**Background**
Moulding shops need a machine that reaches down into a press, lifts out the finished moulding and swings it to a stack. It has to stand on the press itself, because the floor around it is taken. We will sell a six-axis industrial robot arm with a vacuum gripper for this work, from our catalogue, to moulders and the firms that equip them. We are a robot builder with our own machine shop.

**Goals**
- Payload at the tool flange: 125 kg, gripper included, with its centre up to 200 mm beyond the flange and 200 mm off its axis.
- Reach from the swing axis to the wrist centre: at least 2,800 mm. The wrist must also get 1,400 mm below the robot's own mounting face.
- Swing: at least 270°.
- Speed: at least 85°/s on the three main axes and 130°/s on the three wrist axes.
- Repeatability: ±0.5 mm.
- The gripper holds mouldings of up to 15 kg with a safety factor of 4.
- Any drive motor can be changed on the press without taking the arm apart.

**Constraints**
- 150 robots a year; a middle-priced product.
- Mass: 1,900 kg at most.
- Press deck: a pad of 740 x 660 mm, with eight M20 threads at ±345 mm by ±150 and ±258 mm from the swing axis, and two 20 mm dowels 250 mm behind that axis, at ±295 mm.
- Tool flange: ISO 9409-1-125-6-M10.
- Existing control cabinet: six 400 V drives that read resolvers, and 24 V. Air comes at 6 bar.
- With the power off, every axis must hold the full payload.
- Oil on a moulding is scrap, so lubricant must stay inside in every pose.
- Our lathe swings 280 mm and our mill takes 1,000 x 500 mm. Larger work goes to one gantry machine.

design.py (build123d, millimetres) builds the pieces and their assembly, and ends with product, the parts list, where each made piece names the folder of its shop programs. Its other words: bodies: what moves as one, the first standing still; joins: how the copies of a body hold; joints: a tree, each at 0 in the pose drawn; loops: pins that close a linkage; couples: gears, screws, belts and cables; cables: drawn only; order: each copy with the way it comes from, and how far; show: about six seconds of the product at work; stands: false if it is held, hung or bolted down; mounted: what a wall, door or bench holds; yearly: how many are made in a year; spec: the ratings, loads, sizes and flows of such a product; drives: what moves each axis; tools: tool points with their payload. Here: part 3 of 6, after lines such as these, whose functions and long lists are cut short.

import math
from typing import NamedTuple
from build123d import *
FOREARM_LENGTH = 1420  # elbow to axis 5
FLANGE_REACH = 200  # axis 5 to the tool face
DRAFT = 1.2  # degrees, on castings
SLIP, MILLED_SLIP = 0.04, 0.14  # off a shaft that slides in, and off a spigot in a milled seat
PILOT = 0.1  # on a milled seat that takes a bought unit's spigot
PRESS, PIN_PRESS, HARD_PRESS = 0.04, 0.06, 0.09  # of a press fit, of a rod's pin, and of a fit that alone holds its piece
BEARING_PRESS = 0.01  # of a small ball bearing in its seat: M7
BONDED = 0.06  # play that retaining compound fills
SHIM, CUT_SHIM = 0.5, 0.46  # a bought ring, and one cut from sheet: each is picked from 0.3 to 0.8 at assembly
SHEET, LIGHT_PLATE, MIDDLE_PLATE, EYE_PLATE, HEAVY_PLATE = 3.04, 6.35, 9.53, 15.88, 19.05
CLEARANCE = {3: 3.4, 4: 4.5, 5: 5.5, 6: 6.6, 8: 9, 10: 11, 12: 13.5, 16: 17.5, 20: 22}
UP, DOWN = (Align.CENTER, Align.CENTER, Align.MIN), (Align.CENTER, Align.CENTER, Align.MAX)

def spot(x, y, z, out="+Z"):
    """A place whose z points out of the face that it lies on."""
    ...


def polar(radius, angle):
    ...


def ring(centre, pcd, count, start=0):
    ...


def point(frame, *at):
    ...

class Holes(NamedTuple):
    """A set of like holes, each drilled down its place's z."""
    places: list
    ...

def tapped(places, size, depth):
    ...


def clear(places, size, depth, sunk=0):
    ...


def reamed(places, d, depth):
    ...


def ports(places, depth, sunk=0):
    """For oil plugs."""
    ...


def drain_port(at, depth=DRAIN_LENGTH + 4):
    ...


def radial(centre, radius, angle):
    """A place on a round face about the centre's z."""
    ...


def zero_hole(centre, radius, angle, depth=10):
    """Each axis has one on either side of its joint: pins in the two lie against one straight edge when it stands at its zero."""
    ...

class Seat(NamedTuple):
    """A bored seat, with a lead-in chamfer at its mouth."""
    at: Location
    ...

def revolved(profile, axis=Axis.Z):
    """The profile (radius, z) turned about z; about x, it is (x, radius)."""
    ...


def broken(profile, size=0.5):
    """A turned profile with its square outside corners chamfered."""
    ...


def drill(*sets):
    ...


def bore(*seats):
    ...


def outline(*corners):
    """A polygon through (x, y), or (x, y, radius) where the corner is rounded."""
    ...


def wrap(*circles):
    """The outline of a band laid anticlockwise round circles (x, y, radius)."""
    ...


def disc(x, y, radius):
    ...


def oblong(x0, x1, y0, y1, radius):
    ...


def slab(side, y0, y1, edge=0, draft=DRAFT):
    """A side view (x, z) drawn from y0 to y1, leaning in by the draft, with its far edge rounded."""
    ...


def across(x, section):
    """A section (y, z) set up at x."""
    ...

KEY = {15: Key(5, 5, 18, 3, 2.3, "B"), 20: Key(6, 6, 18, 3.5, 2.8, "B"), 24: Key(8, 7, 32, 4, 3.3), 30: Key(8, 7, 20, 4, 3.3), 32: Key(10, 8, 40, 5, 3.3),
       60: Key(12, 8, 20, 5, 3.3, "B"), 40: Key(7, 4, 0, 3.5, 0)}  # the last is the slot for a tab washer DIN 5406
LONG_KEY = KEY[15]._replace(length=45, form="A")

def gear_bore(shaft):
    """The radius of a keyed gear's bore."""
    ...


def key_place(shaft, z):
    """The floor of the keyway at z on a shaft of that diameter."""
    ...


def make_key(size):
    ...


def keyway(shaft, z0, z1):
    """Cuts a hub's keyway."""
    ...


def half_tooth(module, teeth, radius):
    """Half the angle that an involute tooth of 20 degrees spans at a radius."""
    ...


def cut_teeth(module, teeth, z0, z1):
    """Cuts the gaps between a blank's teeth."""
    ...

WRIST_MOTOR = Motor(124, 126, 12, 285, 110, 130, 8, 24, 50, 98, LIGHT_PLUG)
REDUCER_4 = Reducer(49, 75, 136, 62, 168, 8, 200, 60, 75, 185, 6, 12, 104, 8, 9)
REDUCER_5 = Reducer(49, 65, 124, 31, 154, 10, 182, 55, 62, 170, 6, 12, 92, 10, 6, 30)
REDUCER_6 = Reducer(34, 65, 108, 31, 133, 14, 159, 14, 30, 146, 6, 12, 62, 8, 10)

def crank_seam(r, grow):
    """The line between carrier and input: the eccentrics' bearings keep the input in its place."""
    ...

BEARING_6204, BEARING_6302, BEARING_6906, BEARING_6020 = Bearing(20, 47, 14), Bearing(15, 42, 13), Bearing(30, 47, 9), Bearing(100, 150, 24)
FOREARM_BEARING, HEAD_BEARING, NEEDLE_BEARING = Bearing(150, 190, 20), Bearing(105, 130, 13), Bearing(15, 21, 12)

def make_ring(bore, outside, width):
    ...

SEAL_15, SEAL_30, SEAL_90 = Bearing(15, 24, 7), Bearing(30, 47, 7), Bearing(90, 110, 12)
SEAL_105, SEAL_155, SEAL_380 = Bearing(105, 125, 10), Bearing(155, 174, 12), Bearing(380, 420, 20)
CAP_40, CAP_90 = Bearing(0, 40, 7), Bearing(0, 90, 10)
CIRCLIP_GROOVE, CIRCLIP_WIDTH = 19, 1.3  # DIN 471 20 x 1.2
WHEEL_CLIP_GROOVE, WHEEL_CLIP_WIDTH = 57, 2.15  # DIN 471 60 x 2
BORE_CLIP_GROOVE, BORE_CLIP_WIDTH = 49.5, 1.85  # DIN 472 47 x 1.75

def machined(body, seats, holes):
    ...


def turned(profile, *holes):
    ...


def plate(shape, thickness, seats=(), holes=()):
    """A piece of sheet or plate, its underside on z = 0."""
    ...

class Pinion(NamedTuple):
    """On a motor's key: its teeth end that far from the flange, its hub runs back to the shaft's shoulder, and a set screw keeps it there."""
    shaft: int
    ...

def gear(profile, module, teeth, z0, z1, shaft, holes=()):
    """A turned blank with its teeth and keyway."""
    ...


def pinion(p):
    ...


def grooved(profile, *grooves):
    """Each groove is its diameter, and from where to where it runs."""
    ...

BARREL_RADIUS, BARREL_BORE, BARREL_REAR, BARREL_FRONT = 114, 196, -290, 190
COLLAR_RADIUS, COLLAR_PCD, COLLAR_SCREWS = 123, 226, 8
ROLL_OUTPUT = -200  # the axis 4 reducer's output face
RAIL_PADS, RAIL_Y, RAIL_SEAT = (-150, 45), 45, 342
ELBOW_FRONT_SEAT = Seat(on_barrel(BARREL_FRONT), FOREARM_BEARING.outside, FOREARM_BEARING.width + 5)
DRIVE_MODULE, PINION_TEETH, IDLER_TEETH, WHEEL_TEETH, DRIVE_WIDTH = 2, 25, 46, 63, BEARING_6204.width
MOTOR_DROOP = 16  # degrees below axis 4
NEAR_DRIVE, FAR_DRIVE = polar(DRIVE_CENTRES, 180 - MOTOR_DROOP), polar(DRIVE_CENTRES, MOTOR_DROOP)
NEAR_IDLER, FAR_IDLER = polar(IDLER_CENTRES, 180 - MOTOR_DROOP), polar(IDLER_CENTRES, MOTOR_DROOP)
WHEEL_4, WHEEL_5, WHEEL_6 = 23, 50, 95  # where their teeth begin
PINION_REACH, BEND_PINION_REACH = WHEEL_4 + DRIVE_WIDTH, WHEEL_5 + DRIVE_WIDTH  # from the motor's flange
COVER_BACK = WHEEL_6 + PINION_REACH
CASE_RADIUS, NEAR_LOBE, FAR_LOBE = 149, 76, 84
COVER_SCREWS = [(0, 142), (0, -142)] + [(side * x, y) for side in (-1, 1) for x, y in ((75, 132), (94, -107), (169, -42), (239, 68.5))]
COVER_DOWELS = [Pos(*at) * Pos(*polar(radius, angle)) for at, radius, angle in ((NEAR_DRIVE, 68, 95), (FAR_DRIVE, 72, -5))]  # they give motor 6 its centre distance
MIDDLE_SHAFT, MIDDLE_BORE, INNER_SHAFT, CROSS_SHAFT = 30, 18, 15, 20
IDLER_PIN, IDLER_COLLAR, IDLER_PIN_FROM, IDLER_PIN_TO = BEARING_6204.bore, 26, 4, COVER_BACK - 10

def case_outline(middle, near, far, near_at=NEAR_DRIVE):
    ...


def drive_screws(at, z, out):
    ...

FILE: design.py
GEAR_COVER_SEAT = Seat(spot(*FAR_DRIVE, COVER_BACK), WRIST_MOTOR.spigot + PILOT, 18)
DOME, DOME_RADIUS, DOME_HEIGHT, DOME_WALL = Pos(-30, -14, COVER_BACK), 112, 115, 12
GEAR_COVER_PLUGS = ports([DOME * Pos(0, y, DOME_HEIGHT) for y in (60, -60)], DOME_WALL + 4)  # the lower one is for filling, and the upper one takes the vent valve
GEAR_COVER_DRAIN = drain_port(radial(Pos(12, 0, HEAVY_PLATE + 14), CASE_RADIUS - 0.5, 85), 20)  # the lowest place when the forearm is lowered
COVER_PIN_SEAT = Seat(spot(*FAR_IDLER, COVER_BACK - 18, "-Z"), IDLER_PIN + SLIP, 9)
# The dowel beside motor 6 stands in a reamed hole. The other only clocks the cover, in a slot that points at the first
COVER_DOWEL_HOLE = reamed([COVER_DOWELS[1] * spot(0, 0, HEAVY_PLATE, "-Z")], 8, 12)
COVER_SLOT = Plane(point(COVER_DOWELS[0], 0, 0, HEAVY_PLATE), COVER_DOWELS[1].position - COVER_DOWELS[0].position, (0, 0, -1)).location
COVER_SLOT_LENGTH, COVER_SLOT_WIDTH = 10, COVER_DOWEL_HOLE.d + SLIP
GEAR_COVER_RIM_HOLES = [tapped([spot(*at, HEAVY_PLATE, "-Z") for at in COVER_SCREWS], 6, 16), COVER_DOWEL_HOLE]
GEAR_COVER_BACK_HOLES = [tapped(drive_screws(FAR_DRIVE, COVER_BACK, "+Z"), 8, 22), GEAR_COVER_PLUGS, GEAR_COVER_DRAIN]


COVER_DRAWN_IN = polar(92, 180 - MOTOR_DROOP)


def dome(inset, foot):
    r, top = DOME_RADIUS - inset, DOME_HEIGHT - inset
    with BuildPart() as body:
        with BuildSketch(Plane.XZ):
            add(outline((0, foot), (r, foot), (r - 3, top, 30 - inset), (0, top)))
        revolve(axis=Axis.Z)
    return DOME * body.part


def gear_cover_room():
    with BuildPart() as room:
        loft([Pos(0, 0, z) * section for z, section in (
            (HEAVY_PLATE, case_outline(135.5, 60, 60)),
            (48, case_outline(134.5, 59, 59)),
            (COVER_BACK - 18, case_outline(133, 57, 57, COVER_DRAWN_IN)))], ruled=True)
        with Locations((0, 0, HEAVY_PLATE)):
            Cone(135.4, 133.4, COVER_BACK - 18 - HEAVY_PLATE, align=UP)
        add(dome(DOME_WALL, -18))
    return room.part

def gear_cover_body():
    """Full depth over the wheels and the far pinions, with a dome whose air lets the oil swell; over the near pinion it slopes away."""
    back = COVER_BACK - 3
    with BuildPart() as cover:
        add(revolved([(0, HEAVY_PLATE), (CASE_RADIUS, HEAVY_PLATE), (CASE_RADIUS - 3, back - 14), (CASE_RADIUS - 7, back - 4), (CASE_RADIUS - 16, back), (0, back)]))
        loft([Pos(0, 0, z) * section for z, section in (
            (HEAVY_PLATE, case_outline(CASE_RADIUS - 0.5, NEAR_LOBE, FAR_LOBE)),
            (52, case_outline(CASE_RADIUS - 1.5, NEAR_LOBE - 1, FAR_LOBE - 1)),
            (back - 14, case_outline(CASE_RADIUS - 4, NEAR_LOBE - 3, FAR_LOBE - 3, COVER_DRAWN_IN)),
            (back - 4, case_outline(CASE_RADIUS - 8, NEAR_LOBE - 7, FAR_LOBE - 5, COVER_DRAWN_IN)),
            (back, case_outline(CASE_RADIUS - 17, NEAR_LOBE - 16, FAR_LOBE - 8, COVER_DRAWN_IN)))], ruled=True)
        with Locations((*FAR_DRIVE, back)):
            Cone(FAR_LOBE - 9, FAR_LOBE - 10, COVER_BACK - back, align=UP)  # the motor's pad
        add(dome(0, -20))
        add(gear_cover_room(), mode=Mode.SUBTRACT)
    return cover.part


def make_gear_cover():
    with BuildPart() as cover:
        add(gear_cover_body())
        bore(GEAR_COVER_SEAT, COVER_PIN_SEAT)
        drill(*GEAR_COVER_RIM_HOLES, *GEAR_COVER_BACK_HOLES)
        with BuildSketch(COVER_SLOT):
            SlotOverall(COVER_SLOT_LENGTH, COVER_SLOT_WIDTH)
        extrude(amount=-COVER_DOWEL_HOLE.depth, mode=Mode.SUBTRACT)
    return cover.part


WHEEL_TIP = DRIVE_MODULE * (WHEEL_TEETH / 2 + 1)
WRIST_PINION, BEND_PINION = (Pinion(WRIST_MOTOR.shaft, DRIVE_MODULE, PINION_TEETH, DRIVE_WIDTH, reach, 42) for reach in (PINION_REACH, BEND_PINION_REACH))
ROLL_INPUT, ROLL_WHEEL_HUB = 60, 8
ROLL_WHEEL = broken([(gear_bore(ROLL_INPUT), -ROLL_WHEEL_HUB), (41, -ROLL_WHEEL_HUB), (41, 0), (WHEEL_TIP, 0), (WHEEL_TIP, DRIVE_WIDTH), (gear_bore(ROLL_INPUT), DRIVE_WIDTH)])
BEND_WHEEL_HUB = WHEEL_4 + DRIVE_WIDTH + BEARING_6906.width - WHEEL_5
BEND_WHEEL_SEAT = 28  # where the inner shaft's bearing begins
BEND_WHEEL_BORE = BEARING_6302.outside - BEARING_PRESS
BEND_WHEEL = broken([(gear_bore(MIDDLE_SHAFT), BEND_WHEEL_HUB), (19, BEND_WHEEL_HUB), (19, 0), (WHEEL_TIP, 0), (WHEEL_TIP, DRIVE_WIDTH), (28, DRIVE_WIDTH), (28, BEND_WHEEL_SEAT + BEARING_6302.width),
                     (BEND_WHEEL_BORE / 2, BEND_WHEEL_SEAT + BEARING_6302.width), (BEND_WHEEL_BORE / 2, BEND_WHEEL_SEAT), (gear_bore(MIDDLE_SHAFT), BEND_WHEEL_SEAT)])
FLANGE_WHEEL_HUB, FLANGE_WHEEL_END = WHEEL_5 + BEND_WHEEL_SEAT + BEARING_6302.width - WHEEL_6, 46
FLANGE_WHEEL = broken([(gear_bore(INNER_SHAFT), FLANGE_WHEEL_HUB), (12.5, FLANGE_WHEEL_HUB), (12.5, 0), (WHEEL_TIP, 0), (WHEEL_TIP, DRIVE_WIDTH),
                       (16, DRIVE_WIDTH), (16, FLANGE_WHEEL_END), (gear_bore(INNER_SHAFT), FLANGE_WHEEL_END)])
WHEEL_HOLES = tapped(ring(spot(0, 0, DRIVE_WIDTH), 98, 2, 90), 8, DRIVE_WIDTH + 3)  # for a puller
# An idler's teeth stand over its ball bearing, which lies between a shoulder and a circlip
IDLER_TIP, IDLER_BORE, IDLER_HUB, IDLER_FROM, IDLER_TO = DRIVE_MODULE * (IDLER_TEETH / 2 + 1), BEARING_6204.outside - BEARING_PRESS, 30, -2.5, DRIVE_WIDTH + 5
IDLER = broken([(20, IDLER_FROM), (IDLER_HUB, IDLER_FROM), (IDLER_HUB, 0), (IDLER_TIP, 0), (IDLER_TIP, DRIVE_WIDTH), (IDLER_HUB, DRIVE_WIDTH), (IDLER_HUB, IDLER_TO),
                (IDLER_BORE / 2, IDLER_TO), (IDLER_BORE / 2, 0), (20, 0)])
IDLER_GROOVE = (BORE_CLIP_GROOVE, DRIVE_WIDTH, DRIVE_WIDTH + BORE_CLIP_WIDTH)


class IdlerPin(NamedTuple):
    """Pressed into the motor plate; each idler's bearing lies between its collar and a circlip."""
    start: float
    collar_from: float
    collar_to: float
    end: float
    clips: list

    @property
    def profile(self):
        r, collar = IDLER_PIN / 2, IDLER_COLLAR / 2
        return broken([(0, self.start), (r, self.start), (r, self.collar_from), (collar, self.collar_from), (collar, self.collar_to), (r, self.collar_to), (r, self.end), (0, self.end)], 0.8)

    @property
    def grooves(self):
        return [(CIRCLIP_GROOVE, z, z + CIRCLIP_WIDTH) for z in self.clips]


SHORT_IDLER_PIN = IdlerPin(IDLER_PIN_FROM + 0.5, HEAVY_PLATE, WHEEL_4, PINION_REACH + 4, [PINION_REACH])
LONG_IDLER_PIN = IdlerPin(IDLER_PIN_FROM, BEND_PINION_REACH, WHEEL_6, IDLER_PIN_TO, [WHEEL_5 - CIRCLIP_WIDTH, WHEEL_6 + DRIVE_WIDTH])  # the cover bears its far end


def make_wrist_pinion():
    return pinion(WRIST_PINION)


def make_bend_pinion():
    return pinion(BEND_PINION)


def make_idler():
    d, start, end = IDLER_GROOVE
    with BuildPart() as idler:
        add(revolved(IDLER))
        cut_teeth(DRIVE_MODULE, IDLER_TEETH, 0, DRIVE_WIDTH)
        with Locations((0, 0, start)):
            Cylinder(d / 2, end - start, align=UP, mode=Mode.SUBTRACT)
    return idler.part


def make_short_idler_pin():
    return grooved(SHORT_IDLER_PIN.profile, *SHORT_IDLER_PIN.grooves)


def make_long_idler_pin():
    return grooved(LONG_IDLER_PIN.profile, *LONG_IDLER_PIN.grooves)


def make_roll_wheel():
    return gear(ROLL_WHEEL, DRIVE_MODULE, WHEEL_TEETH, 0, DRIVE_WIDTH, ROLL_INPUT, [WHEEL_HOLES])


def make_bend_wheel():
    return gear(BEND_WHEEL, DRIVE_MODULE, WHEEL_TEETH, 0, DRIVE_WIDTH, MIDDLE_SHAFT, [WHEEL_HOLES])


def make_flange_wheel():
    return gear(FLANGE_WHEEL, DRIVE_MODULE, WHEEL_TEETH, 0, DRIVE_WIDTH, INNER_SHAFT, [WHEEL_HOLES])


ROLL_INPUT_FROM = 10


def make_reducer_4_input():
    """Hollow, with a key and a circlip's groove for the wheel, and behind the wheel a seat for the middle shaft's bearing."""
    wheel = ROLL_OUTPUT - BARREL_REAR + WHEEL_4
    shoulder, floor, end = wheel - ROLL_WHEEL_HUB, wheel + DRIVE_WIDTH, wheel + DRIVE_WIDTH + BEARING_6906.width
    r, lead, seat = REDUCER_4.bore / 2 - 0.05, (ROLL_INPUT - PILOT) / 2, (BEARING_6906.outside - BEARING_PRESS) / 2
    with BuildPart() as sleeve:
        add(revolved([(20, ROLL_INPUT_FROM), (r, ROLL_INPUT_FROM), *crank_seam(REDUCER_4, -0.05), (r, shoulder), (ROLL_INPUT / 2, shoulder), (ROLL_INPUT / 2, floor),
                      (WHEEL_CLIP_GROOVE / 2, floor), (WHEEL_CLIP_GROOVE / 2, floor + WHEEL_CLIP_WIDTH), (lead, floor + WHEEL_CLIP_WIDTH), (lead, end - 1), (lead - 0.5, end),
                      (seat, end), (seat, floor), (20, floor)]))
        add(key_place(ROLL_INPUT, (shoulder + floor) / 2) * make_key(KEY[ROLL_INPUT]))
    return sleeve.part


# ================================================================ forearm: its pieces are drawn with z along axis 4, from the elbow
# The journal, and the face and spigot at each end, are ground in one set-up after welding
TUBE_OUTSIDE, TUBE_WALL, TUBE_FROM, TUBE_TO = 140, 8, -165, 925
NECK = -450  # the wrist housing's rear face, from axis 5
WRIST_JOINT = FOREARM_LENGTH + NECK
WRIST_PCD, WRIST_SCREWS, WRIST_PILOT, WRIST_FLANGE = 166, 12, 110, 18
TUBE_SPIGOT = TUBE_OUTSIDE / 2 - TUBE_WALL - 0.15
FOREARM_SPIGOT = 5  # long, at each end
PLUG_END, PLUG_SPIGOT = ROLL_OUTPUT - FOREARM_SPIGOT, (REDUCER_4.bore - SLIP) / 2
PLUG_SEAL = PLUG_END + SEAL_30.width + 1  # a seal on the middle shaft lies here, and keeps the drives' oil out of the tube
FOREARM_PLUG = broken([(SEAL_30.outside / 2, PLUG_END), (PLUG_SPIGOT, PLUG_END), (PLUG_SPIGOT, ROLL_OUTPUT), (TUBE_OUTSIDE / 2, ROLL_OUTPUT), (TUBE_OUTSIDE / 2, TUBE_FROM),
                       (TUBE_SPIGOT, TUBE_FROM), (TUBE_SPIGOT, TUBE_FROM + 12), (20, TUBE_FROM + 12), (20, PLUG_SEAL), (SEAL_30.outside / 2, PLUG_SEAL)], 1)
FOREARM_PLUG_HOLES = tapped(REDUCER_4.bolt_ring(spot(0, 0, ROLL_OUTPUT, "-Z")), 8, 18)
BEARING_FLOAT = 0.5  # the reducer locates the forearm, and the bearing's outer ring floats
JOURNAL_SEAT, JOURNAL_FROM, JOURNAL_SEAT_FROM, JOURNAL_TO = FOREARM_BEARING.bore + PRESS, 125, 160, 256
JOURNAL_SHOULDER = BARREL_FRONT - ELBOW_FRONT_SEAT.depth + BEARING_FLOAT + FOREARM_BEARING.width
FOREARM_JOURNAL = broken([(TUBE_OUTSIDE / 2 + 0.1, JOURNAL_FROM), (FOREARM_BEARING.bore / 2 - 0.5, JOURNAL_FROM), (FOREARM_BEARING.bore / 2 - 0.5, JOURNAL_SEAT_FROM - 2),
                          (JOURNAL_SEAT / 2, JOURNAL_SEAT_FROM), (JOURNAL_SEAT / 2, JOURNAL_SHOULDER), (SEAL_155.bore / 2, JOURNAL_SHOULDER), (SEAL_155.bore / 2, JOURNAL_TO),
                          (TUBE_OUTSIDE / 2 + 0.1, JOURNAL_TO)])
ROLL_ZERO = 45  # where the zero holes of axis 4 lie
JOURNAL_ZERO = zero_hole(Pos(0, 0, JOURNAL_TO - 8), SEAL_155.bore / 2, ROLL_ZERO, 5)
FOREARM_FLANGE = broken([(45, TUBE_TO - 12), (TUBE_SPIGOT, TUBE_TO - 12), (TUBE_SPIGOT, TUBE_TO), (TUBE_OUTSIDE / 2, TUBE_TO), (TUBE_OUTSIDE / 2 + 3, WRIST_JOINT - WRIST_FLANGE),
                         (94, WRIST_JOINT - WRIST_FLANGE), (94, WRIST_JOINT), ((WRIST_PILOT - MILLED_SLIP) / 2, WRIST_JOINT), ((WRIST_PILOT - MILLED_SLIP) / 2, WRIST_JOINT + FOREARM_SPIGOT), (45, WRIST_JOINT + FOREARM_SPIGOT)], 1)
FOREARM_FLANGE_HOLES = clear(ring(spot(0, 0, WRIST_JOINT - WRIST_FLANGE, "-Z"), WRIST_PCD, WRIST_SCREWS, 15), 10, WRIST_FLANGE, 6)
FOREARM_FLANGE_DOWEL = reamed([spot(WRIST_PCD / 2, 0, WRIST_JOINT - WRIST_FLANGE, "-Z")], 8, WRIST_FLANGE + 1)  # the wrist goes back on as it came off
COLLAR_FRONT, SEAL_RING_PCD, SEAL_RING_SCREWS = 234, 186, 12
COLLAR_SPIGOT, COLLAR_BORE = (FOREARM_BEARING.outside - MILLED_SLIP) / 2, 80  # radii
COLLAR = broken([(89, BARREL_FRONT - 4), (COLLAR_SPIGOT, BARREL_FRONT - 4), (COLLAR_SPIGOT, BARREL_FRONT), (COLLAR_RADIUS, BARREL_FRONT),
                 (COLLAR_RADIUS, 212), (104, 212), (104, COLLAR_FRONT), (SEAL_155.outside / 2, COLLAR_FRONT), (SEAL_155.outside / 2, COLLAR_FRONT - SEAL_155.width),
                 (COLLAR_BORE, COLLAR_FRONT - SEAL_155.width), (COLLAR_BORE, BARREL_FRONT + 2), (89, BARREL_FRONT + 2)], 1)
COLLAR_SCREW_HOLES = clear(ring(spot(0, 0, 212), COLLAR_PCD, COLLAR_SCREWS, 22.5), 8, 22, 9)
COLLAR_HOLES = [COLLAR_SCREW_HOLES, tapped(ring(spot(0, 0, COLLAR_FRONT), SEAL_RING_PCD, SEAL_RING_SCREWS), 6, 14)]
COLLAR_ZERO = zero_hole(Pos(0, 0, 202), COLLAR_RADIUS, ROLL_ZERO)


def make_forearm_tube():
    return make_ring(TUBE_OUTSIDE - 2 * TUBE_WALL, TUBE_OUTSIDE, TUBE_TO - TUBE_FROM)


def make_forearm_plug():
    return turned(FOREARM_PLUG, FOREARM_PLUG_HOLES)


def make_forearm_journal():
    return turned(FOREARM_JOURNAL, JOURNAL_ZERO)


def make_forearm_flange():
    return turned(FOREARM_FLANGE, FOREARM_FLANGE_HOLES, FOREARM_FLANGE_DOWEL)


def make_collar():
    return turned(COLLAR, *COLLAR_HOLES, COLLAR_ZERO)


def seal_ring_shape():
    with BuildSketch() as flat:
        Circle(101)
        Circle(SEAL_155.bore / 2 + 1.5, mode=Mode.SUBTRACT)
        with PolarLocations(SEAL_RING_PCD / 2, SEAL_RING_SCREWS):
            Circle(CLEARANCE[6] / 2, mode=Mode.SUBTRACT)
    return flat.face()


def make_seal_ring():
    return plate(seal_ring_shape(), LIGHT_PLATE)


# ================================================================ wrist gearing
# Mitre gears, their shafts and cartridges are drawn from the cones' apex, with z outward
WRIST_MODULE, WRIST_TEETH = 2, 72
CROSS_AXIS = -WRIST_MODULE * WRIST_TEETH  # from axis 5
MITRE_MODULE, LARGE_TEETH, SMALL_TEETH, MITRE_FACE = 2, 36, 26, 9
INNER_BACK, SMALL_BACK, LARGE_BACK, PINION_FRONT, PINION_BACK = 42, 52, 62, 44, 80  # where the hubs end
MITRE_HUB, MITRE_LIP = 28, 2  # a cross shaft's length in its mitre, and the lip up to which a long shaft is pressed
MITRE_WASHER, END_WASHER, SHAFT_SHORT = 2, 1.6, 0.5  # a screw in each shaft's end draws the mitre home under a washer, so a cross shaft ends short of its face
CARTRIDGE_FROM, CARTRIDGE_TO = 66, 112
CARTRIDGE_SEAT, HEAD_FAR = 100, 83  # the faces under the cartridges' flanges, in the wrist housing and on the head
CARTRIDGE_BODY, CARTRIDGE_PCD = 78, 91
WRIST_GEAR_HUB, WRIST_GEAR_END = 4, 130
SHAFT_END = WRIST_GEAR_END + 3
APEX = FOREARM_LENGTH + CROSS_AXIS
MIDDLE_LENGTH = APEX - PINION_FRONT - BARREL_REAR + WHEEL_5 + BEND_WHEEL_SEAT - 1
INNER_FROM = 24
INNER_LENGTH = APEX - INNER_FROM - BARREL_REAR + WHEEL_6 + FLANGE_WHEEL_END + 0.05 + 2 * SHIM  # shims at its end take up the forearm's length, and leave 0.05 of play
# At the peak torques, 38 N m on these shafts, a key alone bears 85 N/mm2 in a wrist gear and 62 in the flange wheel; each hub's fit keeps it from fretting
MIDDLE_KEYS, INNER_KEYS = (24, MIDDLE_LENGTH - 20), (9, INNER_LENGTH - 26)  # from each shaft's front end
MIDDLE_KEYWAYS = [KEY[MIDDLE_SHAFT].flanks(z) for z in MIDDLE_KEYS]
INNER_KEYWAYS = [size.flanks(z) for size, z in zip((KEY[INNER_SHAFT], LONG_KEY), INNER_KEYS)]
SHAFT_LEAD, SHAFT_LEAD_LENGTH = 0.4, 1.5


def mitre(teeth, shaft, inside, back, hub):
    """A straight mitre gear; inside is the section of its face within the teeth, and hub the one behind them, out to the hub's back."""
    cone = MITRE_MODULE * teeth / 2 * math.sqrt(2)
    virtual = teeth * math.sqrt(2)
    at = lambda distance, height: (distance * (cone + height) / cone * math.sqrt(0.5), distance * (cone - height) / cone * math.sqrt(0.5))
    heights = [MITRE_MODULE * k for k in (-1.25, -0.5, 0.25, 1)]
    flank = [((cone + h) / (cone - h), half_tooth(MITRE_MODULE, virtual, cone + h) * math.sqrt(2)) for h in heights]
    crown = [polar(r, 360 * k / teeth + a) for k in range(teeth) for r, a in [(r, -a) for r, a in flank] + flank[::-1]]
    toe, heel, deep, high = cone - MITRE_FACE, cone, -2.2 * MITRE_MODULE, 1.1 * MITRE_MODULE
    with BuildPart() as wheel:
        loft([Face(Wire.make_polygon([(x * z, y * z, z) for x, y in crown])) for z in (cone * 0.4, cone * 0.85)], ruled=True)
        add(revolved([at(toe, high), at(heel, high), at(heel, deep), at(toe, deep)]), mode=Mode.INTERSECT)
        add(revolved([at(toe, -1.4 * MITRE_MODULE), at(heel, -1.4 * MITRE_MODULE), *hub, (gear_bore(shaft), back), *inside]))
        keyway(shaft, min(z for r, z in inside if r < shaft / 2 + 5), back)
    return wheel.part


def make_inner_mitre():
    lip = [(gear_bore(INNER_SHAFT), INNER_FROM), (CLEARANCE[6] / 2, INNER_FROM), (CLEARANCE[6] / 2, INNER_FROM - MITRE_LIP), (17, INNER_FROM - MITRE_LIP)]
    return mitre(SMALL_TEETH, INNER_SHAFT, lip, INNER_BACK, [(21, 31), (14, 31), (14, INNER_BACK)])


def make_small_mitre():
    front = SMALL_BACK - MITRE_HUB
    return mitre(SMALL_TEETH, CROSS_SHAFT, [(gear_bore(CROSS_SHAFT), front), (15, front)], SMALL_BACK, [(21, 31), (17, 31), (17, SMALL_BACK)])


def make_large_mitre_gear():
    front = LARGE_BACK - MITRE_HUB
    return mitre(LARGE_TEETH, CROSS_SHAFT, [(gear_bore(CROSS_SHAFT), front), (24, front)], LARGE_BACK, [(29, 43), (19, 43), (19, LARGE_BACK)])


def make_large_mitre_pinion():
    lip = [(gear_bore(MIDDLE_SHAFT), PINION_FRONT), (13.3, PINION_FRONT), (13.3, INNER_BACK + 0.5), (17, INNER_BACK + 0.5)]
    return mitre(LARGE_TEETH, MIDDLE_SHAFT, [*lip, (17, 40), (24, 34)], PINION_BACK, [(24, 48), (24, PINION_BACK - 1), (17.5, PINION_BACK - 1), (17.5, PINION_BACK)])


MIDDLE_SHAFT_HOLES = [reamed([spot(0, 0, 0, "-Z")], NEEDLE_BEARING.outside, NEEDLE_BEARING.width),
                      reamed([spot(0, 0, MIDDLE_LENGTH)], SEAL_15.outside, SEAL_15.width)._replace(countersink=SEAL_15.outside + 1)]  # a seal on the inner shaft parts the drives' oil from the wrist's grease
INNER_SHAFT_HOLES = tapped([spot(0, 0, 0, "-Z"), spot(0, 0, INNER_LENGTH)], 6, 14)


def keyed(shaft, d, keyways, *holes):
    size = KEY[d]
    with BuildPart() as part:
        add(shaft)
        for start, end in keyways:
            with BuildSketch(Plane(key_place(d, (start + end) / 2))):
                SlotCenterToCenter(end - start, size.width)
            extrude(amount=size.height, mode=Mode.SUBTRACT)
        drill(*holes)
    return part.part


def shaft_leads(d, length):
    """The tapers that lead a long shaft's ends into hubs, bearings and seals."""
    return [[(d / 2 - SHAFT_LEAD, 0), (d / 2, SHAFT_LEAD_LENGTH)], [(d / 2, length - SHAFT_LEAD_LENGTH), (d / 2 - SHAFT_LEAD, length)]]


def long_shaft(d, bore, length):
    front, rear = shaft_leads(d, length)
    return revolved([(bore / 2, 0), *front, *rear, (bore / 2, length)])


def make_middle_shaft():
    return keyed(long_shaft(MIDDLE_SHAFT, MIDDLE_BORE, MIDDLE_LENGTH), MIDDLE_SHAFT, MIDDLE_KEYWAYS, *MIDDLE_SHAFT_HOLES)


def make_inner_shaft():
    return keyed(long_shaft(INNER_SHAFT, 0, INNER_LENGTH), INNER_SHAFT, INNER_KEYWAYS, INNER_SHAFT_HOLES)


GUIDE_SLEEVE = broken([((INNER_SHAFT + BONDED) / 2, 0), (MIDDLE_BORE / 2 - 0.2, 0), (MIDDLE_BORE / 2 - 0.2, 20), ((INNER_SHAFT + BONDED) / 2, 20)], 0.3)  # keeps the inner shaft from whirling
CARRIER_FLANGE, CARRIER_PILOT = 7.5, 90
CARRIER_END = CROSS_AXIS - NECK - FOREARM_SPIGOT - SHIM  # the forearm's spigot clamps the flange through a shim
O_RING_BORE, O_RING_CORD = 85, 3
O_RING_GROOVE = (CARRIER_PILOT - 1.6 * O_RING_CORD, CARRIER_END - 21, CARRIER_END - 16.85)  # squeezed by a fifth, it keeps the wrist's grease out of the forearm
CARRIER_BORE = (BEARING_6906.outside - BEARING_PRESS) / 2
CARRIER_SHOULDER = CARRIER_END - SEAL_30.width - 1 - BEARING_6906.width  # the rear bearing lies on it, behind a lip seal
PINION_CARRIER = broken([(CARRIER_BORE, PINION_BACK), (32, PINION_BACK), (32, CARRIER_END - 30), ((CARRIER_PILOT - SLIP) / 2, CARRIER_END - 30),
                         ((CARRIER_PILOT - SLIP) / 2, CARRIER_END - CARRIER_FLANGE), (WRIST_PILOT / 2 - 0.5, CARRIER_END - CARRIER_FLANGE),
                         (WRIST_PILOT / 2 - 0.5, CARRIER_END), (CARRIER_BORE, CARRIER_END), (CARRIER_BORE, CARRIER_SHOULDER),
                         (20, CARRIER_SHOULDER), (20, PINION_BACK + BEARING_6906.width), (CARRIER_BORE, PINION_BACK + BEARING_6906.width)])
CIRCLIP_SEAT = (CIRCLIP_GROOVE, WRIST_GEAR_END, WRIST_GEAR_END + CIRCLIP_WIDTH)
GEAR_KEY, WRIST_GEAR_WIDTH, WRIST_GEAR_TIP = (CARTRIDGE_TO + WRIST_GEAR_END) / 2, WRIST_GEAR_END - CARTRIDGE_TO, WRIST_MODULE * (WRIST_TEETH / 2 + 1)
SHAFT_COLLAR = 27
WRIST_GEAR = broken([(gear_bore(CROSS_SHAFT), 0), (15, 0), (15, WRIST_GEAR_HUB), (WRIST_GEAR_TIP, WRIST_GEAR_HUB),
                     (WRIST_GEAR_TIP, WRIST_GEAR_WIDTH), (gear_bore(CROSS_SHAFT), WRIST_GEAR_WIDTH)], 0.3)
WRIST_GEAR_HOLES = tapped(ring(spot(0, 0, WRIST_GEAR_WIDTH), 60, 2, 90), 8, WRIST_GEAR_WIDTH)  # for a puller


def cartridge_profile(seat):
    bore, body, flange, width = (BEARING_6204.outside - BEARING_PRESS) / 2, (CARTRIDGE_BODY - SLIP) / 2, HEAD_BEARING.bore / 2, BEARING_6204.width
    return broken([(bore, CARTRIDGE_FROM), (body, CARTRIDGE_FROM), (body, seat + CUT_SHIM), (flange, seat + CUT_SHIM), (flange, CARTRIDGE_TO), (bore, CARTRIDGE_TO),
                   (bore, CARTRIDGE_TO - width), (20.5, CARTRIDGE_TO - width), (20.5, CARTRIDGE_FROM + width), (bore, CARTRIDGE_FROM + width)])


def cartridge_holes(seat):
    return clear(ring(spot(0, 0, CARTRIDGE_TO), CARTRIDGE_PCD, 4, 45), 5, CARTRIDGE_TO - seat - CUT_SHIM, 6)


def shaft_front(back):
    return back - MITRE_HUB + SHAFT_SHORT


def end_thread(back):
    return tapped([spot(0, 0, shaft_front(back), "-Z")], 8, 16)


def cross_shaft_profile(back):
    r, collar, front = CROSS_SHAFT / 2, SHAFT_COLLAR / 2, shaft_front(back)
    return broken([(0, front), (r, front), (r, back), (collar, back), (collar, CARTRIDGE_FROM), (r, CARTRIDGE_FROM), (r, SHAFT_END), (0, SHAFT_END)])


def mitre_key(back):
    return back - MITRE_HUB / 2


def cross_shaft_keyways(back):
    """Both run out at the shaft's ends."""
    return [(back - MITRE_HUB, KEY[CROSS_SHAFT].flanks(mitre_key(back))[1]), (CARTRIDGE_TO, SHAFT_END)]


def cross_shaft(back):
    return keyed(grooved(cross_shaft_profile(back), CIRCLIP_SEAT), CROSS_SHAFT, cross_shaft_keyways(back), end_thread(back))


def make_short_cross_shaft():
    return cross_shaft(LARGE_BACK)


def make_long_cross_shaft():
    return cross_shaft(SMALL_BACK)


def make_guide_sleeve():
    return turned(GUIDE_SLEEVE)


def make_pinion_carrier():
    return grooved(PINION_CARRIER, O_RING_GROOVE)


def make_cartridge():
    return turned(cartridge_profile(CARTRIDGE_SEAT), cartridge_holes(CARTRIDGE_SEAT))


def make_head_cartridge():
    """Its longer flange carries the head's bearing, and the far seal of axis 5 runs on it."""
    return turned(cartridge_profile(HEAD_FAR), cartridge_holes(HEAD_FAR))


def cartridge_shim_shape():
    with BuildSketch() as flat:
        Circle(HEAD_BEARING.bore / 2 - 0.5)
        Circle(CARTRIDGE_BODY / 2 + 0.3, mode=Mode.SUBTRACT)
        with PolarLocations(CARTRIDGE_PCD / 2, 4, 45):
            Circle(3, mode=Mode.SUBTRACT)
    return flat.face()


def make_cartridge_shim():
    """It sets the mitres' backlash."""
    return plate(cartridge_shim_shape(), CUT_SHIM)


def make_o_ring():
    with BuildPart() as seal:
        Torus((O_RING_BORE + O_RING_CORD) / 2, O_RING_CORD / 2)
    return seal.part


def make_wrist_gear():
    return gear(WRIST_GEAR, WRIST_MODULE, WRIST_TEETH, WRIST_GEAR_HUB, WRIST_GEAR_WIDTH, CROSS_SHAFT, [WRIST_GEAR_HOLES])


BEND_OUTPUT = CARTRIDGE_TO - REDUCER_5.length  # the axis 5 reducer's output face, from the middle plane
FLANGE_OUTPUT = 164  # the axis 6 reducer's, from axis 5


def make_reducer_5_input():
    r, shaft, end = REDUCER_5.bore / 2 - 0.05, CROSS_SHAFT / 2, SHAFT_END - BEND_OUTPUT
    with BuildPart() as part:
        add(grooved([(0, 8), (r, 8), *crank_seam(REDUCER_5, -0.05), (r, REDUCER_5.length), (shaft, REDUCER_5.length), (shaft, end), (0, end)],
                    (CIRCLIP_GROOVE, CIRCLIP_SEAT[1] - BEND_OUTPUT, CIRCLIP_SEAT[2] - BEND_OUTPUT)))
        add(key_place(CROSS_SHAFT, GEAR_KEY - BEND_OUTPUT) * make_key(KEY[CROSS_SHAFT]))
    return part.part


def make_reducer_6_input():
    """Drawn from the mitre's apex, like the cross shafts."""
    r, shaft, back = REDUCER_6.bore / 2 - 0.05, CROSS_SHAFT / 2, FLANGE_OUTPUT - REDUCER_6.length
    with BuildPart() as part:
        add(revolved([(0, shaft_front(SMALL_BACK)), (shaft, shaft_front(SMALL_BACK)), (shaft, SMALL_BACK), (SHAFT_COLLAR / 2, SMALL_BACK), (SHAFT_COLLAR / 2, back), (r, back),
                      *[(x, FLANGE_OUTPUT - z) for x, z in crank_seam(REDUCER_6, -0.05)[::-1]], (r, FLANGE_OUTPUT - 8), (0, FLANGE_OUTPUT - 8)]))
        add(key_place(CROSS_SHAFT, mitre_key(SMALL_BACK)) * make_key(KEY[CROSS_SHAFT]))
        drill(end_thread(SMALL_BACK))
    return part.part


# ================================================================ wrist housing, covers and head
# Housing and head are each filled to three fifths with semi-fluid gear grease, so that the mitres dip in every pose. Warmed by 40 K, it leaves the air under 0.2 bar
WRIST_HALF, WRIST_RADIUS, FAR_FORK_RADIUS = 135, 129, 92
FORK_NEAR, FORK_FAR = -91, 91  # the inner faces
FORK_BOSS, FORK_BOSS_RADIUS, FORK_BORE = HEAD_FAR + 2, 78, 116  # on the far one, round the seal
BEND_LIMIT, HEAD_RADIUS, HEAD_NOSE = 120, 88, 150
GEAR_POCKET = WRIST_MODULE * (WRIST_TEETH / 2 + 1) + 5
COVER_PCD = 232
ROUND_COVER_SCREWS = [(CROSS_AXIS + x, z) for x, z in (polar(COVER_PCD / 2, angle) for angle in range(60, 301, 30))]
ROUND_COVER_INNER_SCREWS = [(CROSS_AXIS + x, z) for x, z in (polar(COVER_PCD / 2, angle) for angle in (-30, 0, 30))]
SIDE_COVER_SCREWS = [polar(COVER_PCD / 2, angle) for angle in range(-90, 91, 30)]
FAR_COVER_SCREWS = [polar(GEAR_POCKET + 6, angle) for angle in (-90, -30, 30, 90)] + [(CROSS_AXIS + x, z) for x, z in (polar(GEAR_POCKET + 6, angle) for angle in (90, 150, 210, 270))]


def wrist_side(side, x, y, z=0):
    return spot(x, side * y, z, "+Y" if side > 0 else "-Y")


def cartridge_seats(side):
    flange = Seat(wrist_side(side, CROSS_AXIS, CARTRIDGE_TO), HEAD_BEARING.bore + 1, CARTRIDGE_TO - CARTRIDGE_SEAT, 0)
    return [flange, flange.then(CARTRIDGE_BODY, CARTRIDGE_SEAT - CARTRIDGE_FROM + 2, 1)]


WRIST_REDUCER_SEAT = Seat(wrist_side(-1, 0, WRIST_HALF), REDUCER_5.flange + 2, WRIST_HALF - BEND_OUTPUT - REDUCER_5.flange_from)
WRIST_NEAR_SEATS = [WRIST_REDUCER_SEAT, WRIST_REDUCER_SEAT.then(REDUCER_5.body + PILOT, BEND_OUTPUT + REDUCER_5.flange_from + FORK_NEAR, 1), *cartridge_seats(-1)]
WRIST_BEARING_SEAT = Seat(wrist_side(1, 0, CARTRIDGE_TO), HEAD_BEARING.outside + BONDED, HEAD_BEARING.width)
WRIST_SEAL_SEAT = WRIST_BEARING_SEAT.then(SEAL_105.outside, SEAL_105.width + 1, 0.5)
WRIST_FAR_SEATS = [WRIST_BEARING_SEAT, WRIST_SEAL_SEAT, *cartridge_seats(1)]
WRIST_PILOT_SEAT = Seat(spot(NECK, 0, 0, "-X"), WRIST_PILOT, FOREARM_SPIGOT + SHIM + CARRIER_FLANGE)
WRIST_REAR_SEATS = [WRIST_PILOT_SEAT, WRIST_PILOT_SEAT.then(CARRIER_PILOT, 24, 1)]
WRIST_SEATS = [*WRIST_NEAR_SEATS, *WRIST_FAR_SEATS, *WRIST_REAR_SEATS]
WRIST_PLUGS = ports([wrist_side(1, CROSS_AXIS + x, WRIST_HALF, z) for x, z in (polar(113, angle) for angle in (140, 220))], 36)  # into the mitres' chamber
NECK_PORTS = ports([wrist_side(side, -400, 102, -45) for side in (-1, 1)], 43, 5)  # at the top of the hanging wrist: for filling, and on the far side for the vent valve
WRIST_CLAMP_BOSSES = [spot(x, -118, -WRIST_RADIUS - 9, "-Z") for x in (-170, -100)]  # for hose clamps
WRIST_DOWEL = spot(NECK, WRIST_PCD / 2, 0, "-X")
BEND_ZERO = 60  # where the zero holes of axis 5 lie
WRIST_HOLES = [
    WRIST_PLUGS,
    Holes([wrist_side(side, CROSS_AXIS - 64, CARTRIDGE_TO) for side in (-1, 1)], 10, CARTRIDGE_TO - CARTRIDGE_FROM + 3),  # grease ways from each pocket to that chamber
    reamed([WRIST_DOWEL], 8, 12),
    tapped(WRIST_CLAMP_BOSSES, 6, 10),
    zero_hole(wrist_side(1, 0, FORK_FAR + 9), FAR_FORK_RADIUS + 1, BEND_ZERO),
    tapped(ring(WRIST_PILOT_SEAT.at, WRIST_PCD, WRIST_SCREWS, 15), 10, 22),
    tapped(REDUCER_5.case_ring(WRIST_NEAR_SEATS[1].at), 6, 13),
    tapped([place for side in (-1, 1) for place in ring(wrist_side(side, CROSS_AXIS, CARTRIDGE_SEAT), CARTRIDGE_PCD, 4, 45)], 5, 14),
    tapped([wrist_side(-1, x, WRIST_HALF, z) for x, z in ROUND_COVER_SCREWS + SIDE_COVER_SCREWS] + [wrist_side(1, x, WRIST_HALF, z) for x, z in FAR_COVER_SCREWS], 6, 14),
]


def wrist_scoop(grow=0):
    """The side view of the room that the head swings in."""
    reach, half = 330, HEAD_RADIUS + 4 + grow
    along, aside = Vector(*polar(1, BEND_LIMIT)), Vector(*polar(1, BEND_LIMIT + 90))
    corner = along * reach + aside * half
    with BuildSketch() as flat:
        Polygon((-half / math.sin(math.radians(BEND_LIMIT)), 0), (corner.X, -corner.Y), (200, -corner.Y), (200, corner.Y), (corner.X, corner.Y), align=None)
        with Locations((CROSS_AXIS, 0)):
            Circle(51 - grow, mode=Mode.SUBTRACT)  # the mitres' chamber
    return flat.face()


def wrist_section(half_width, half_height, corner):
    """Across the wrist: crowned a little along the middle plane, where the mould parts."""
    edge = half_height - half_width * math.tan(math.radians(DRAFT + 0.3))
    return outline((-half_width, -edge, corner), (0, -half_height), (half_width, -edge, corner), (half_width, edge, corner), (0, half_height), (-half_width, edge, corner))

def wrist_room():
    with BuildPart() as room:
        loft([across(x, oblong(-y, y, -z, z, r)) for x, y, z, r in ((NECK + 37, 60, 60, 40), (-385, 84, 84, 40), (-322, 102, 108, 24), (-215, 102, 112, 16))], ruled=True)
        add(slab(outline((-220, -108), (-184, -100), (CROSS_AXIS - 8, -38), (CROSS_AXIS - 8, 38), (-184, 100), (-220, 108)), -CARTRIDGE_FROM + 2, CARTRIDGE_FROM - 2, draft=0))
        add(slab(disc(CROSS_AXIS, 0, 41), -CARTRIDGE_FROM + 2, CARTRIDGE_FROM - 2, draft=0))
        with Locations(spot(NECK, 0, 0, "+X")):
            Cylinder(CARRIER_PILOT / 2 - 3, 40, align=UP)
    return room.part


def wrist_housing_body():
    with BuildPart() as housing:
        add(slab(wrap((0, 0, WRIST_RADIUS + 3), (CROSS_AXIS, 0, WRIST_RADIUS + 5)), 0, -WRIST_HALF))
        add(slab(wrap((0, 0, FAR_FORK_RADIUS + 3), (CROSS_AXIS, 0, WRIST_RADIUS + 5)), 0, WRIST_HALF))
        loft([across(x, wrist_section(*size)) for x, size in ((NECK, (95, 96, 50)), (-398, (99, 100, 48)), (-335, (122, 124, 28)), (CROSS_AXIS - 20, (126, 129, 18)))], ruled=True)
        add(slab(wrist_scoop(), FORK_NEAR, FORK_FAR, draft=0), mode=Mode.SUBTRACT)
        add(slab(disc(0, 0, FORK_BOSS_RADIUS), FORK_FAR, FORK_BOSS))
        for x, y, z in (boss.position for boss in WRIST_CLAMP_BOSSES):
            add(slab(oblong(x - 13, x + 13, z, z + 20, 4), FORK_NEAR, y - 13, edge=2))
        add(wrist_room(), mode=Mode.SUBTRACT)
        for side in (-1, 1):
            add(slab(wrap((0, 0, GEAR_POCKET), (CROSS_AXIS, 0, GEAR_POCKET)), side * WRIST_HALF, side * CARTRIDGE_TO), mode=Mode.SUBTRACT)
        add(slab(disc(0, 0, FORK_BORE / 2), FORK_BOSS, CARTRIDGE_TO, draft=0), mode=Mode.SUBTRACT)
    return housing.part


def make_wrist_housing():
    return machined(wrist_housing_body(), WRIST_SEATS, [NECK_PORTS, *WRIST_HOLES])


PLUG_BOSS, PLUG_BOSS_AT = 30, spot(8, 0, EYE_PLATE)
SIDE_COVER_PLUG = ports([PLUG_BOSS_AT], EYE_PLATE + 4)
COVER_SCREW_HEAD = 13.4  # ISO 10642 M6
SIDE_COVER_SINKS = clear([spot(*at, LIGHT_PLATE) for at in SIDE_COVER_SCREWS], 6, LIGHT_PLATE)._replace(countersink=COVER_SCREW_HEAD)
SIDE_COVER_HOLES = [tapped([spot(*at, LIGHT_PLATE) for at in ROUND_COVER_INNER_SCREWS], 6, LIGHT_PLATE + 2), SIDE_COVER_PLUG,
                    clear([spot(*at, LIGHT_PLATE) for at in ROUND_COVER_SCREWS], 6, LIGHT_PLATE), SIDE_COVER_SINKS]
FAR_COVER_PLUG = ports([spot(CROSS_AXIS / 2, -62, LIGHT_PLATE)], LIGHT_PLATE + 4)  # in the corner between the two gears
ROUND_COVER = broken([(0, 0), (WRIST_RADIUS + 1, 0), (WRIST_RADIUS + 1, 8), (WRIST_RADIUS - 1, 10), (49, 10), (48, 11), (0, 11)])
ROUND_COVER_HOLES = clear(ring(spot(0, 0, 10), COVER_PCD, 12), 6, 10, 6)


def cover_shape(shape, *windows):
    with BuildSketch() as flat:
        add(shape)
        for window in windows:
            add(window, mode=Mode.SUBTRACT)
    return flat.face()


def side_cover_shape():
    return cover_shape(wrap((0, 0, WRIST_RADIUS - 1), (CROSS_AXIS, 0, WRIST_RADIUS)), disc(CROSS_AXIS, 0, GEAR_POCKET))


def far_cover_shape():
    return cover_shape(wrap((0, 0, FAR_FORK_RADIUS), (CROSS_AXIS, 0, FAR_FORK_RADIUS + 2)), *[disc(*at, CLEARANCE[6] / 2) for at in FAR_COVER_SCREWS])


def make_side_cover():
    with BuildPart() as cover:
        extrude(side_cover_shape(), amount=LIGHT_PLATE)
        with Locations(PLUG_BOSS_AT):
            Cylinder(PLUG_BOSS / 2, EYE_PLATE - LIGHT_PLATE, align=DOWN)
        chamfer(cover.faces().sort_by(Axis.Z)[-1].edges(), 1)
        drill(*SIDE_COVER_HOLES)
    return cover.part


def make_far_cover():
    return plate(far_cover_shape(), LIGHT_PLATE, holes=[FAR_COVER_PLUG])


def make_round_cover():
    return turned(ROUND_COVER, ROUND_COVER_HOLES)


HEAD_NEAR = FORK_NEAR + 3
HEAD_RECESS = Seat(spot(0, HEAD_NEAR, 0, "-Y"), REDUCER_5.body + 4, -HEAD_NEAR - BEND_OUTPUT - 5, 0)
HEAD_NEAR_SEATS = [HEAD_RECESS, HEAD_RECESS.then(REDUCER_5.carrier + PILOT, 5, 1)]
HEAD_FAR_SEAT = Seat(spot(0, HEAD_FAR, 0, "+Y"), CARTRIDGE_BODY, HEAD_FAR - CARTRIDGE_FROM + 2)
HEAD_FLANGE_SEAT = Seat(spot(HEAD_NOSE, 0, 0, "+X"), REDUCER_6.flange + 1, HEAD_NOSE - FLANGE_OUTPUT + REDUCER_6.flange_to)
HEAD_NOSE_SEATS = [HEAD_FLANGE_SEAT, HEAD_FLANGE_SEAT.then(REDUCER_6.body + PILOT, REDUCER_6.length - REDUCER_6.flange_to + 2, 1)]
HEAD_SEATS = [*HEAD_NEAR_SEATS, HEAD_FAR_SEAT, *HEAD_NOSE_SEATS]
HEAD_HOLES = [tapped(REDUCER_5.bolt_ring(spot(0, -BEND_OUTPUT, 0, "-Y")), 10, 16), tapped(ring(HEAD_FAR_SEAT.at, CARTRIDGE_PCD, 4, 45), 5, 14),
              tapped(REDUCER_6.case_ring(HEAD_NOSE_SEATS[1].at), 6, 13)]
HEAD_PLUGS = ports([spot(0, 20, side * (HEAD_RADIUS + 2), out) for side, out in ((1, "+Z"), (-1, "-Z"))], 29, 5)  # sunk, to pass the fork
HEAD_ZEROS = [zero_hole(wrist_side(1, 0, HEAD_FAR - 9), HEAD_RADIUS + 1, BEND_ZERO), zero_hole(spot(HEAD_NOSE - 24, 0, 0, "+X"), HEAD_RADIUS, 0)]


def head_room():
    with BuildPart() as room:
        add(slab(disc(0, 0, 36), -BEND_OUTPUT, HEAD_FAR, draft=0))
        add(slab(disc(0, 0, 64), -24, CARTRIDGE_FROM - 2, draft=0))
        with Locations(spot(0, 0, 0, "+X")):
            Cylinder(31, HEAD_NOSE, align=UP)
    return room.part


def head_body():
    with BuildPart() as head:
        add(slab(disc(0, 0, HEAD_RADIUS + 2), 0, HEAD_NEAR))
        add(slab(disc(0, 0, HEAD_RADIUS + 2), 0, HEAD_FAR))
        add(revolved([(20, 0), (20, 62), (50, 64), (94, 76), (110, 79), (120, HEAD_RADIUS), (HEAD_NOSE, HEAD_RADIUS), (HEAD_NOSE, 0)], Axis.X))
        add(head_room(), mode=Mode.SUBTRACT)
    return head.part


def make_head():
    return machined(head_body(), HEAD_SEATS, [*HEAD_HOLES, HEAD_PLUGS, *HEAD_ZEROS])


# Tool flange, ISO 9409-1-125-6-M10; its face lies on z = 0
TOOL_PCD, TOOL_BORE, TOOL_RIM, TOOL_DOWEL, TOOL_RECESS = 125, 80, 160, 10, 8  # the bore is H7, the rim h8
FLANGE_BACK, FLANGE_SKIRT = FLANGE_OUTPUT - FLANGE_REACH, HEAD_NOSE + 2 - FLANGE_REACH
FLANGE_CAP = FLANGE_BACK + CAP_40.width + 1  # a sealing cap lies on this shoulder, and keeps the head's grease in
TOOL_FLANGE = broken([(16, FLANGE_CAP), (CAP_40.outside / 2, FLANGE_CAP), (CAP_40.outside / 2, FLANGE_BACK),
                      (REDUCER_6.carrier / 2, FLANGE_BACK), (REDUCER_6.carrier / 2, FLANGE_BACK - 5), (80, FLANGE_BACK - 5), (80, FLANGE_SKIRT), (86, FLANGE_SKIRT),
                      (86, -20), ((TOOL_RIM - SLIP) / 2, -14), ((TOOL_RIM - SLIP) / 2, 0), (TOOL_BORE / 2, 0), (TOOL_BORE / 2, -TOOL_RECESS), (16, -TOOL_RECESS)], 1)
TOOL_FLANGE_SCREWS = clear(REDUCER_6.bolt_ring(Pos(0, 0, -TOOL_RECESS)), 8, -FLANGE_BACK - TOOL_RECESS, 8)
TOOL_ZERO = zero_hole(Pos(0, 0, -30), 86, 0)
TOOL_FLANGE_HOLES = [TOOL_FLANGE_SCREWS, tapped(ring(Location(), TOOL_PCD, 6, 30), 10, 22), reamed([Pos(TOOL_PCD / 2, 0)], TOOL_DOWEL, 12)]


def make_tool_flange():
    return turned(TOOL_FLANGE, *TOOL_FLANGE_HOLES, TOOL_ZERO)


# ================================================================ gripper and valves
PROFILE, PROFILE_CORE = 40, 6.8  # slotted aluminium profile, slot 8
SLOT = [(4.1, 0), (4.1, 4.3), (10, 4.3), (10, 6.3), (4.3, 12.2)]  # half a slot: across, deep
GRIPPER_PLATE, GRIPPER_PLATE_FROM, GRIPPER_PLATE_TO, GRIPPER_PLATE_HALF = 20, -85, 200, 95
CROSS_BAR_Z, CROSS_BAR_FROM, CROSS_BAR_LENGTH, CROSS_BAR_SCREWS = 38, -90, 560, (-15, 165)
LONG_BAR_Y, LONG_BAR_FROM, LONG_BAR_LENGTH = (-60, 327), -284, 730
FOOT_BAR_Z, FOOT_BAR_FROM, FOOT_BAR_LENGTH = -232, -80, 430
POST_Y, POST_LENGTH = (57, 281), 286
CUP_Z, CUP_ASIDE, STEM_LENGTH = (-143, 300), 38, 132
HOUSING, HOUSING_WIDTH = 1.5, PROFILE + 0.3  # where two bars cross, one is let into the other and can't turn
LAYER = [GRIPPER_PLATE + PROFILE * (k + 0.5) - HOUSING * k for k in range(3)]  # the bars' middles, from the tool face
RAIL_FROM, RAIL_LENGTH, VALVE_PLATE_SCREWS = -190, 280, (-110, 5)
VALVE_DECK = RAIL_SEAT + PROFILE + LIGHT_PLATE


def profile_outline():
    half = PROFILE / 2
    side = [(half - deep, -wide) for wide, deep in SLOT] + [(half - deep, wide) for wide, deep in SLOT[::-1]] + [(half, half - 2), (half - 2, half)]
    return [tuple(Vector(*p).rotate(Axis.Z, turn))[:2] for turn in (0, 90, 180, 270) for p in side]


def bar_holes(at):
    return clear([spot(PROFILE / 2, 0, z, "+X") for z in at], 8, PROFILE)


def bar(length, holes, housed=False):
    with BuildPart() as part:
        with BuildSketch():
            Polygon(*profile_outline(), align=None)
            Circle(PROFILE_CORE / 2, mode=Mode.SUBTRACT)
        extrude(amount=length)
        if housed:
            with Locations(*[hole * Pos(0, 0, -PROFILE) for hole in holes.places]):
                Box(PROFILE, HOUSING_WIDTH, HOUSING, align=UP, mode=Mode.SUBTRACT)
        drill(holes)
    return part.part


CROSS_BAR_HOLES = bar_holes([y - CROSS_BAR_FROM for y in CROSS_BAR_SCREWS])
LONG_BAR_HOLES = bar_holes([z - LONG_BAR_FROM for z in (-CROSS_BAR_Z, CROSS_BAR_Z)])
FOOT_BAR_HOLES = bar_holes([y - FOOT_BAR_FROM for y in LONG_BAR_Y])
POST_HOLES = bar_holes([PROFILE / 2])
RAIL_HOLES = bar_holes([x - RAIL_FROM for x in RAIL_PADS])


def make_cross_bar():
    return bar(CROSS_BAR_LENGTH, CROSS_BAR_HOLES)


def make_long_bar():
    return bar(LONG_BAR_LENGTH, LONG_BAR_HOLES, housed=True)


def make_foot_bar():
    return bar(FOOT_BAR_LENGTH, FOOT_BAR_HOLES, housed=True)


def make_post():
    return bar(POST_LENGTH, POST_HOLES, housed=True)


def make_valve_rail():
    return bar(RAIL_LENGTH, RAIL_HOLES)


BAR_WASHER, BAR_WASHER_THICK = 30, 4.76


def bar_washer_shape():
    return (disc(0, 0, BAR_WASHER / 2) - disc(0, 0, CLEARANCE[8] / 2)).face()


def make_bar_washer():
    """It bridges the slot, and brings a screw's force onto the profile's solid corners."""
    return plate(bar_washer_shape(), BAR_WASHER_THICK)


SLOT_NUT_HOLE = tapped([spot(0, 0, -SLOT[1][1])], 8, 7.4)


def make_slot_nut():
    """Its origin is on the profile's face, and it runs along x."""
    lip = SLOT[1][1]
    with BuildPart() as nut:
        with BuildSketch(Plane.YZ):
            Polygon((-4.4, -lip - 7.4), (4.4, -lip - 7.4), (9, -lip - 2.4), (9, -lip), (-9, -lip), (-9, -lip - 2.4), align=None)
        extrude(amount=11, both=True)
        drill(SLOT_NUT_HOLE)
    return nut.part


BRACKET_LEG, BRACKET_WIDTH, BRACKET_THICK = 32, 30, 5
BRACKET_HOLES = clear([spot(BRACKET_THICK, 0, PROFILE / 2 - HOUSING, "+X"), spot(22, 0, BRACKET_THICK)], 8, BRACKET_THICK)


def make_angle_bracket():
    """Its corner lies along y."""
    side = outline((0, 0, 1), (BRACKET_LEG, 0), (BRACKET_LEG, BRACKET_THICK), (BRACKET_THICK, BRACKET_THICK, 3), (BRACKET_THICK, BRACKET_LEG), (0, BRACKET_LEG))
    return machined(slab(side, -BRACKET_WIDTH / 2, BRACKET_WIDTH / 2, draft=0), [], [BRACKET_HOLES])


def make_end_cap():
    with BuildPart() as cap:
        with BuildSketch():
            RectangleRounded(PROFILE, PROFILE, 3)
        extrude(amount=4)
        Cylinder((PROFILE_CORE + HARD_PRESS) / 2, 8, align=DOWN)
    return cap.part


GRIPPER_SPIGOT_HEIGHT = 6
GRIPPER_SPIGOT = broken([(0, -GRIPPER_SPIGOT_HEIGHT), ((TOOL_BORE - SLIP) / 2, -GRIPPER_SPIGOT_HEIGHT), ((TOOL_BORE - SLIP) / 2, 1), (0, 1)], 1)
GRIPPER_PLATE_SCREWS = clear(ring(spot(0, 0, GRIPPER_PLATE), TOOL_PCD, 6, 30), 10, GRIPPER_PLATE, 11)
GRIPPER_PLATE_HOLES = [GRIPPER_PLATE_SCREWS, reamed([spot(TOOL_PCD / 2, 0, 0, "-Z")], TOOL_DOWEL, 12),
                       tapped([spot(y, z, GRIPPER_PLATE) for y in CROSS_BAR_SCREWS for z in (-CROSS_BAR_Z, CROSS_BAR_Z)], 8, GRIPPER_PLATE + 3)]


def make_gripper_plate():
    with BuildPart() as part:
        with Locations((GRIPPER_PLATE_FROM, 0, 0)):
            Box(GRIPPER_PLATE_TO - GRIPPER_PLATE_FROM, 2 * GRIPPER_PLATE_HALF, GRIPPER_PLATE, align=(Align.MIN, Align.CENTER, Align.MIN))
        add(revolved(GRIPPER_SPIGOT))
        drill(*GRIPPER_PLATE_HOLES)
    return part.part


CUP_HOLDER_HOLES = [clear([spot(0, 0, 0, "-Z")], 8, MIDDLE_PLATE), tapped([spot(CUP_ASIDE, 0, MIDDLE_PLATE)], 14, MIDDLE_PLATE + 4)]


def cup_holder_shape():
    return oblong(-16, CUP_ASIDE + 17, -18, 18, 6)


def make_cup_holder():
    return plate(cup_holder_shape(), MIDDLE_PLATE, holes=CUP_HOLDER_HOLES)


CUP_THREAD, CUP_PITCH, CUP_THREAD_LENGTH, CUP_HEXAGON = 13.16, 1.337, 9.5, 6  # G1/4
STEM_END, STEM_BACK = STEM_LENGTH - CUP_HEXAGON, -22
PUSH_IN_THREAD, PUSH_IN_PITCH, PUSH_IN_REACH, PUSH_IN_BODY, PUSH_IN_TOP = 9.73, 0.907, 6, 18.5, 21  # G1/8, for 8 mm tube


def make_push_in_body():
    r = PUSH_IN_THREAD / 2
    with BuildPart() as body:
        add(revolved([(3, -PUSH_IN_REACH), (r - 0.5, -PUSH_IN_REACH), (r, 0.5 - PUSH_IN_REACH), (r, 0), (6.9, 0), (6.9, PUSH_IN_BODY - 0.6), (6.3, PUSH_IN_BODY),
                      (5, PUSH_IN_BODY), (5, PUSH_IN_BODY - 6), (4.1, PUSH_IN_BODY - 6), (4.1, 2.5), (3, 2.5)]))
        with BuildSketch():
            RegularPolygon(7, 6, major_radius=False)
            Circle(5, mode=Mode.SUBTRACT)
        extrude(amount=5)
    return body.part


def make_push_in_collar():
    low, rim = PUSH_IN_BODY - 4.5, PUSH_IN_BODY + 1.1
    return revolved([(4.1, low), (4.95, low), (4.95, rim), (6, rim), (6, PUSH_IN_TOP - 0.3), (5.7, PUSH_IN_TOP), (4.1, PUSH_IN_TOP)])
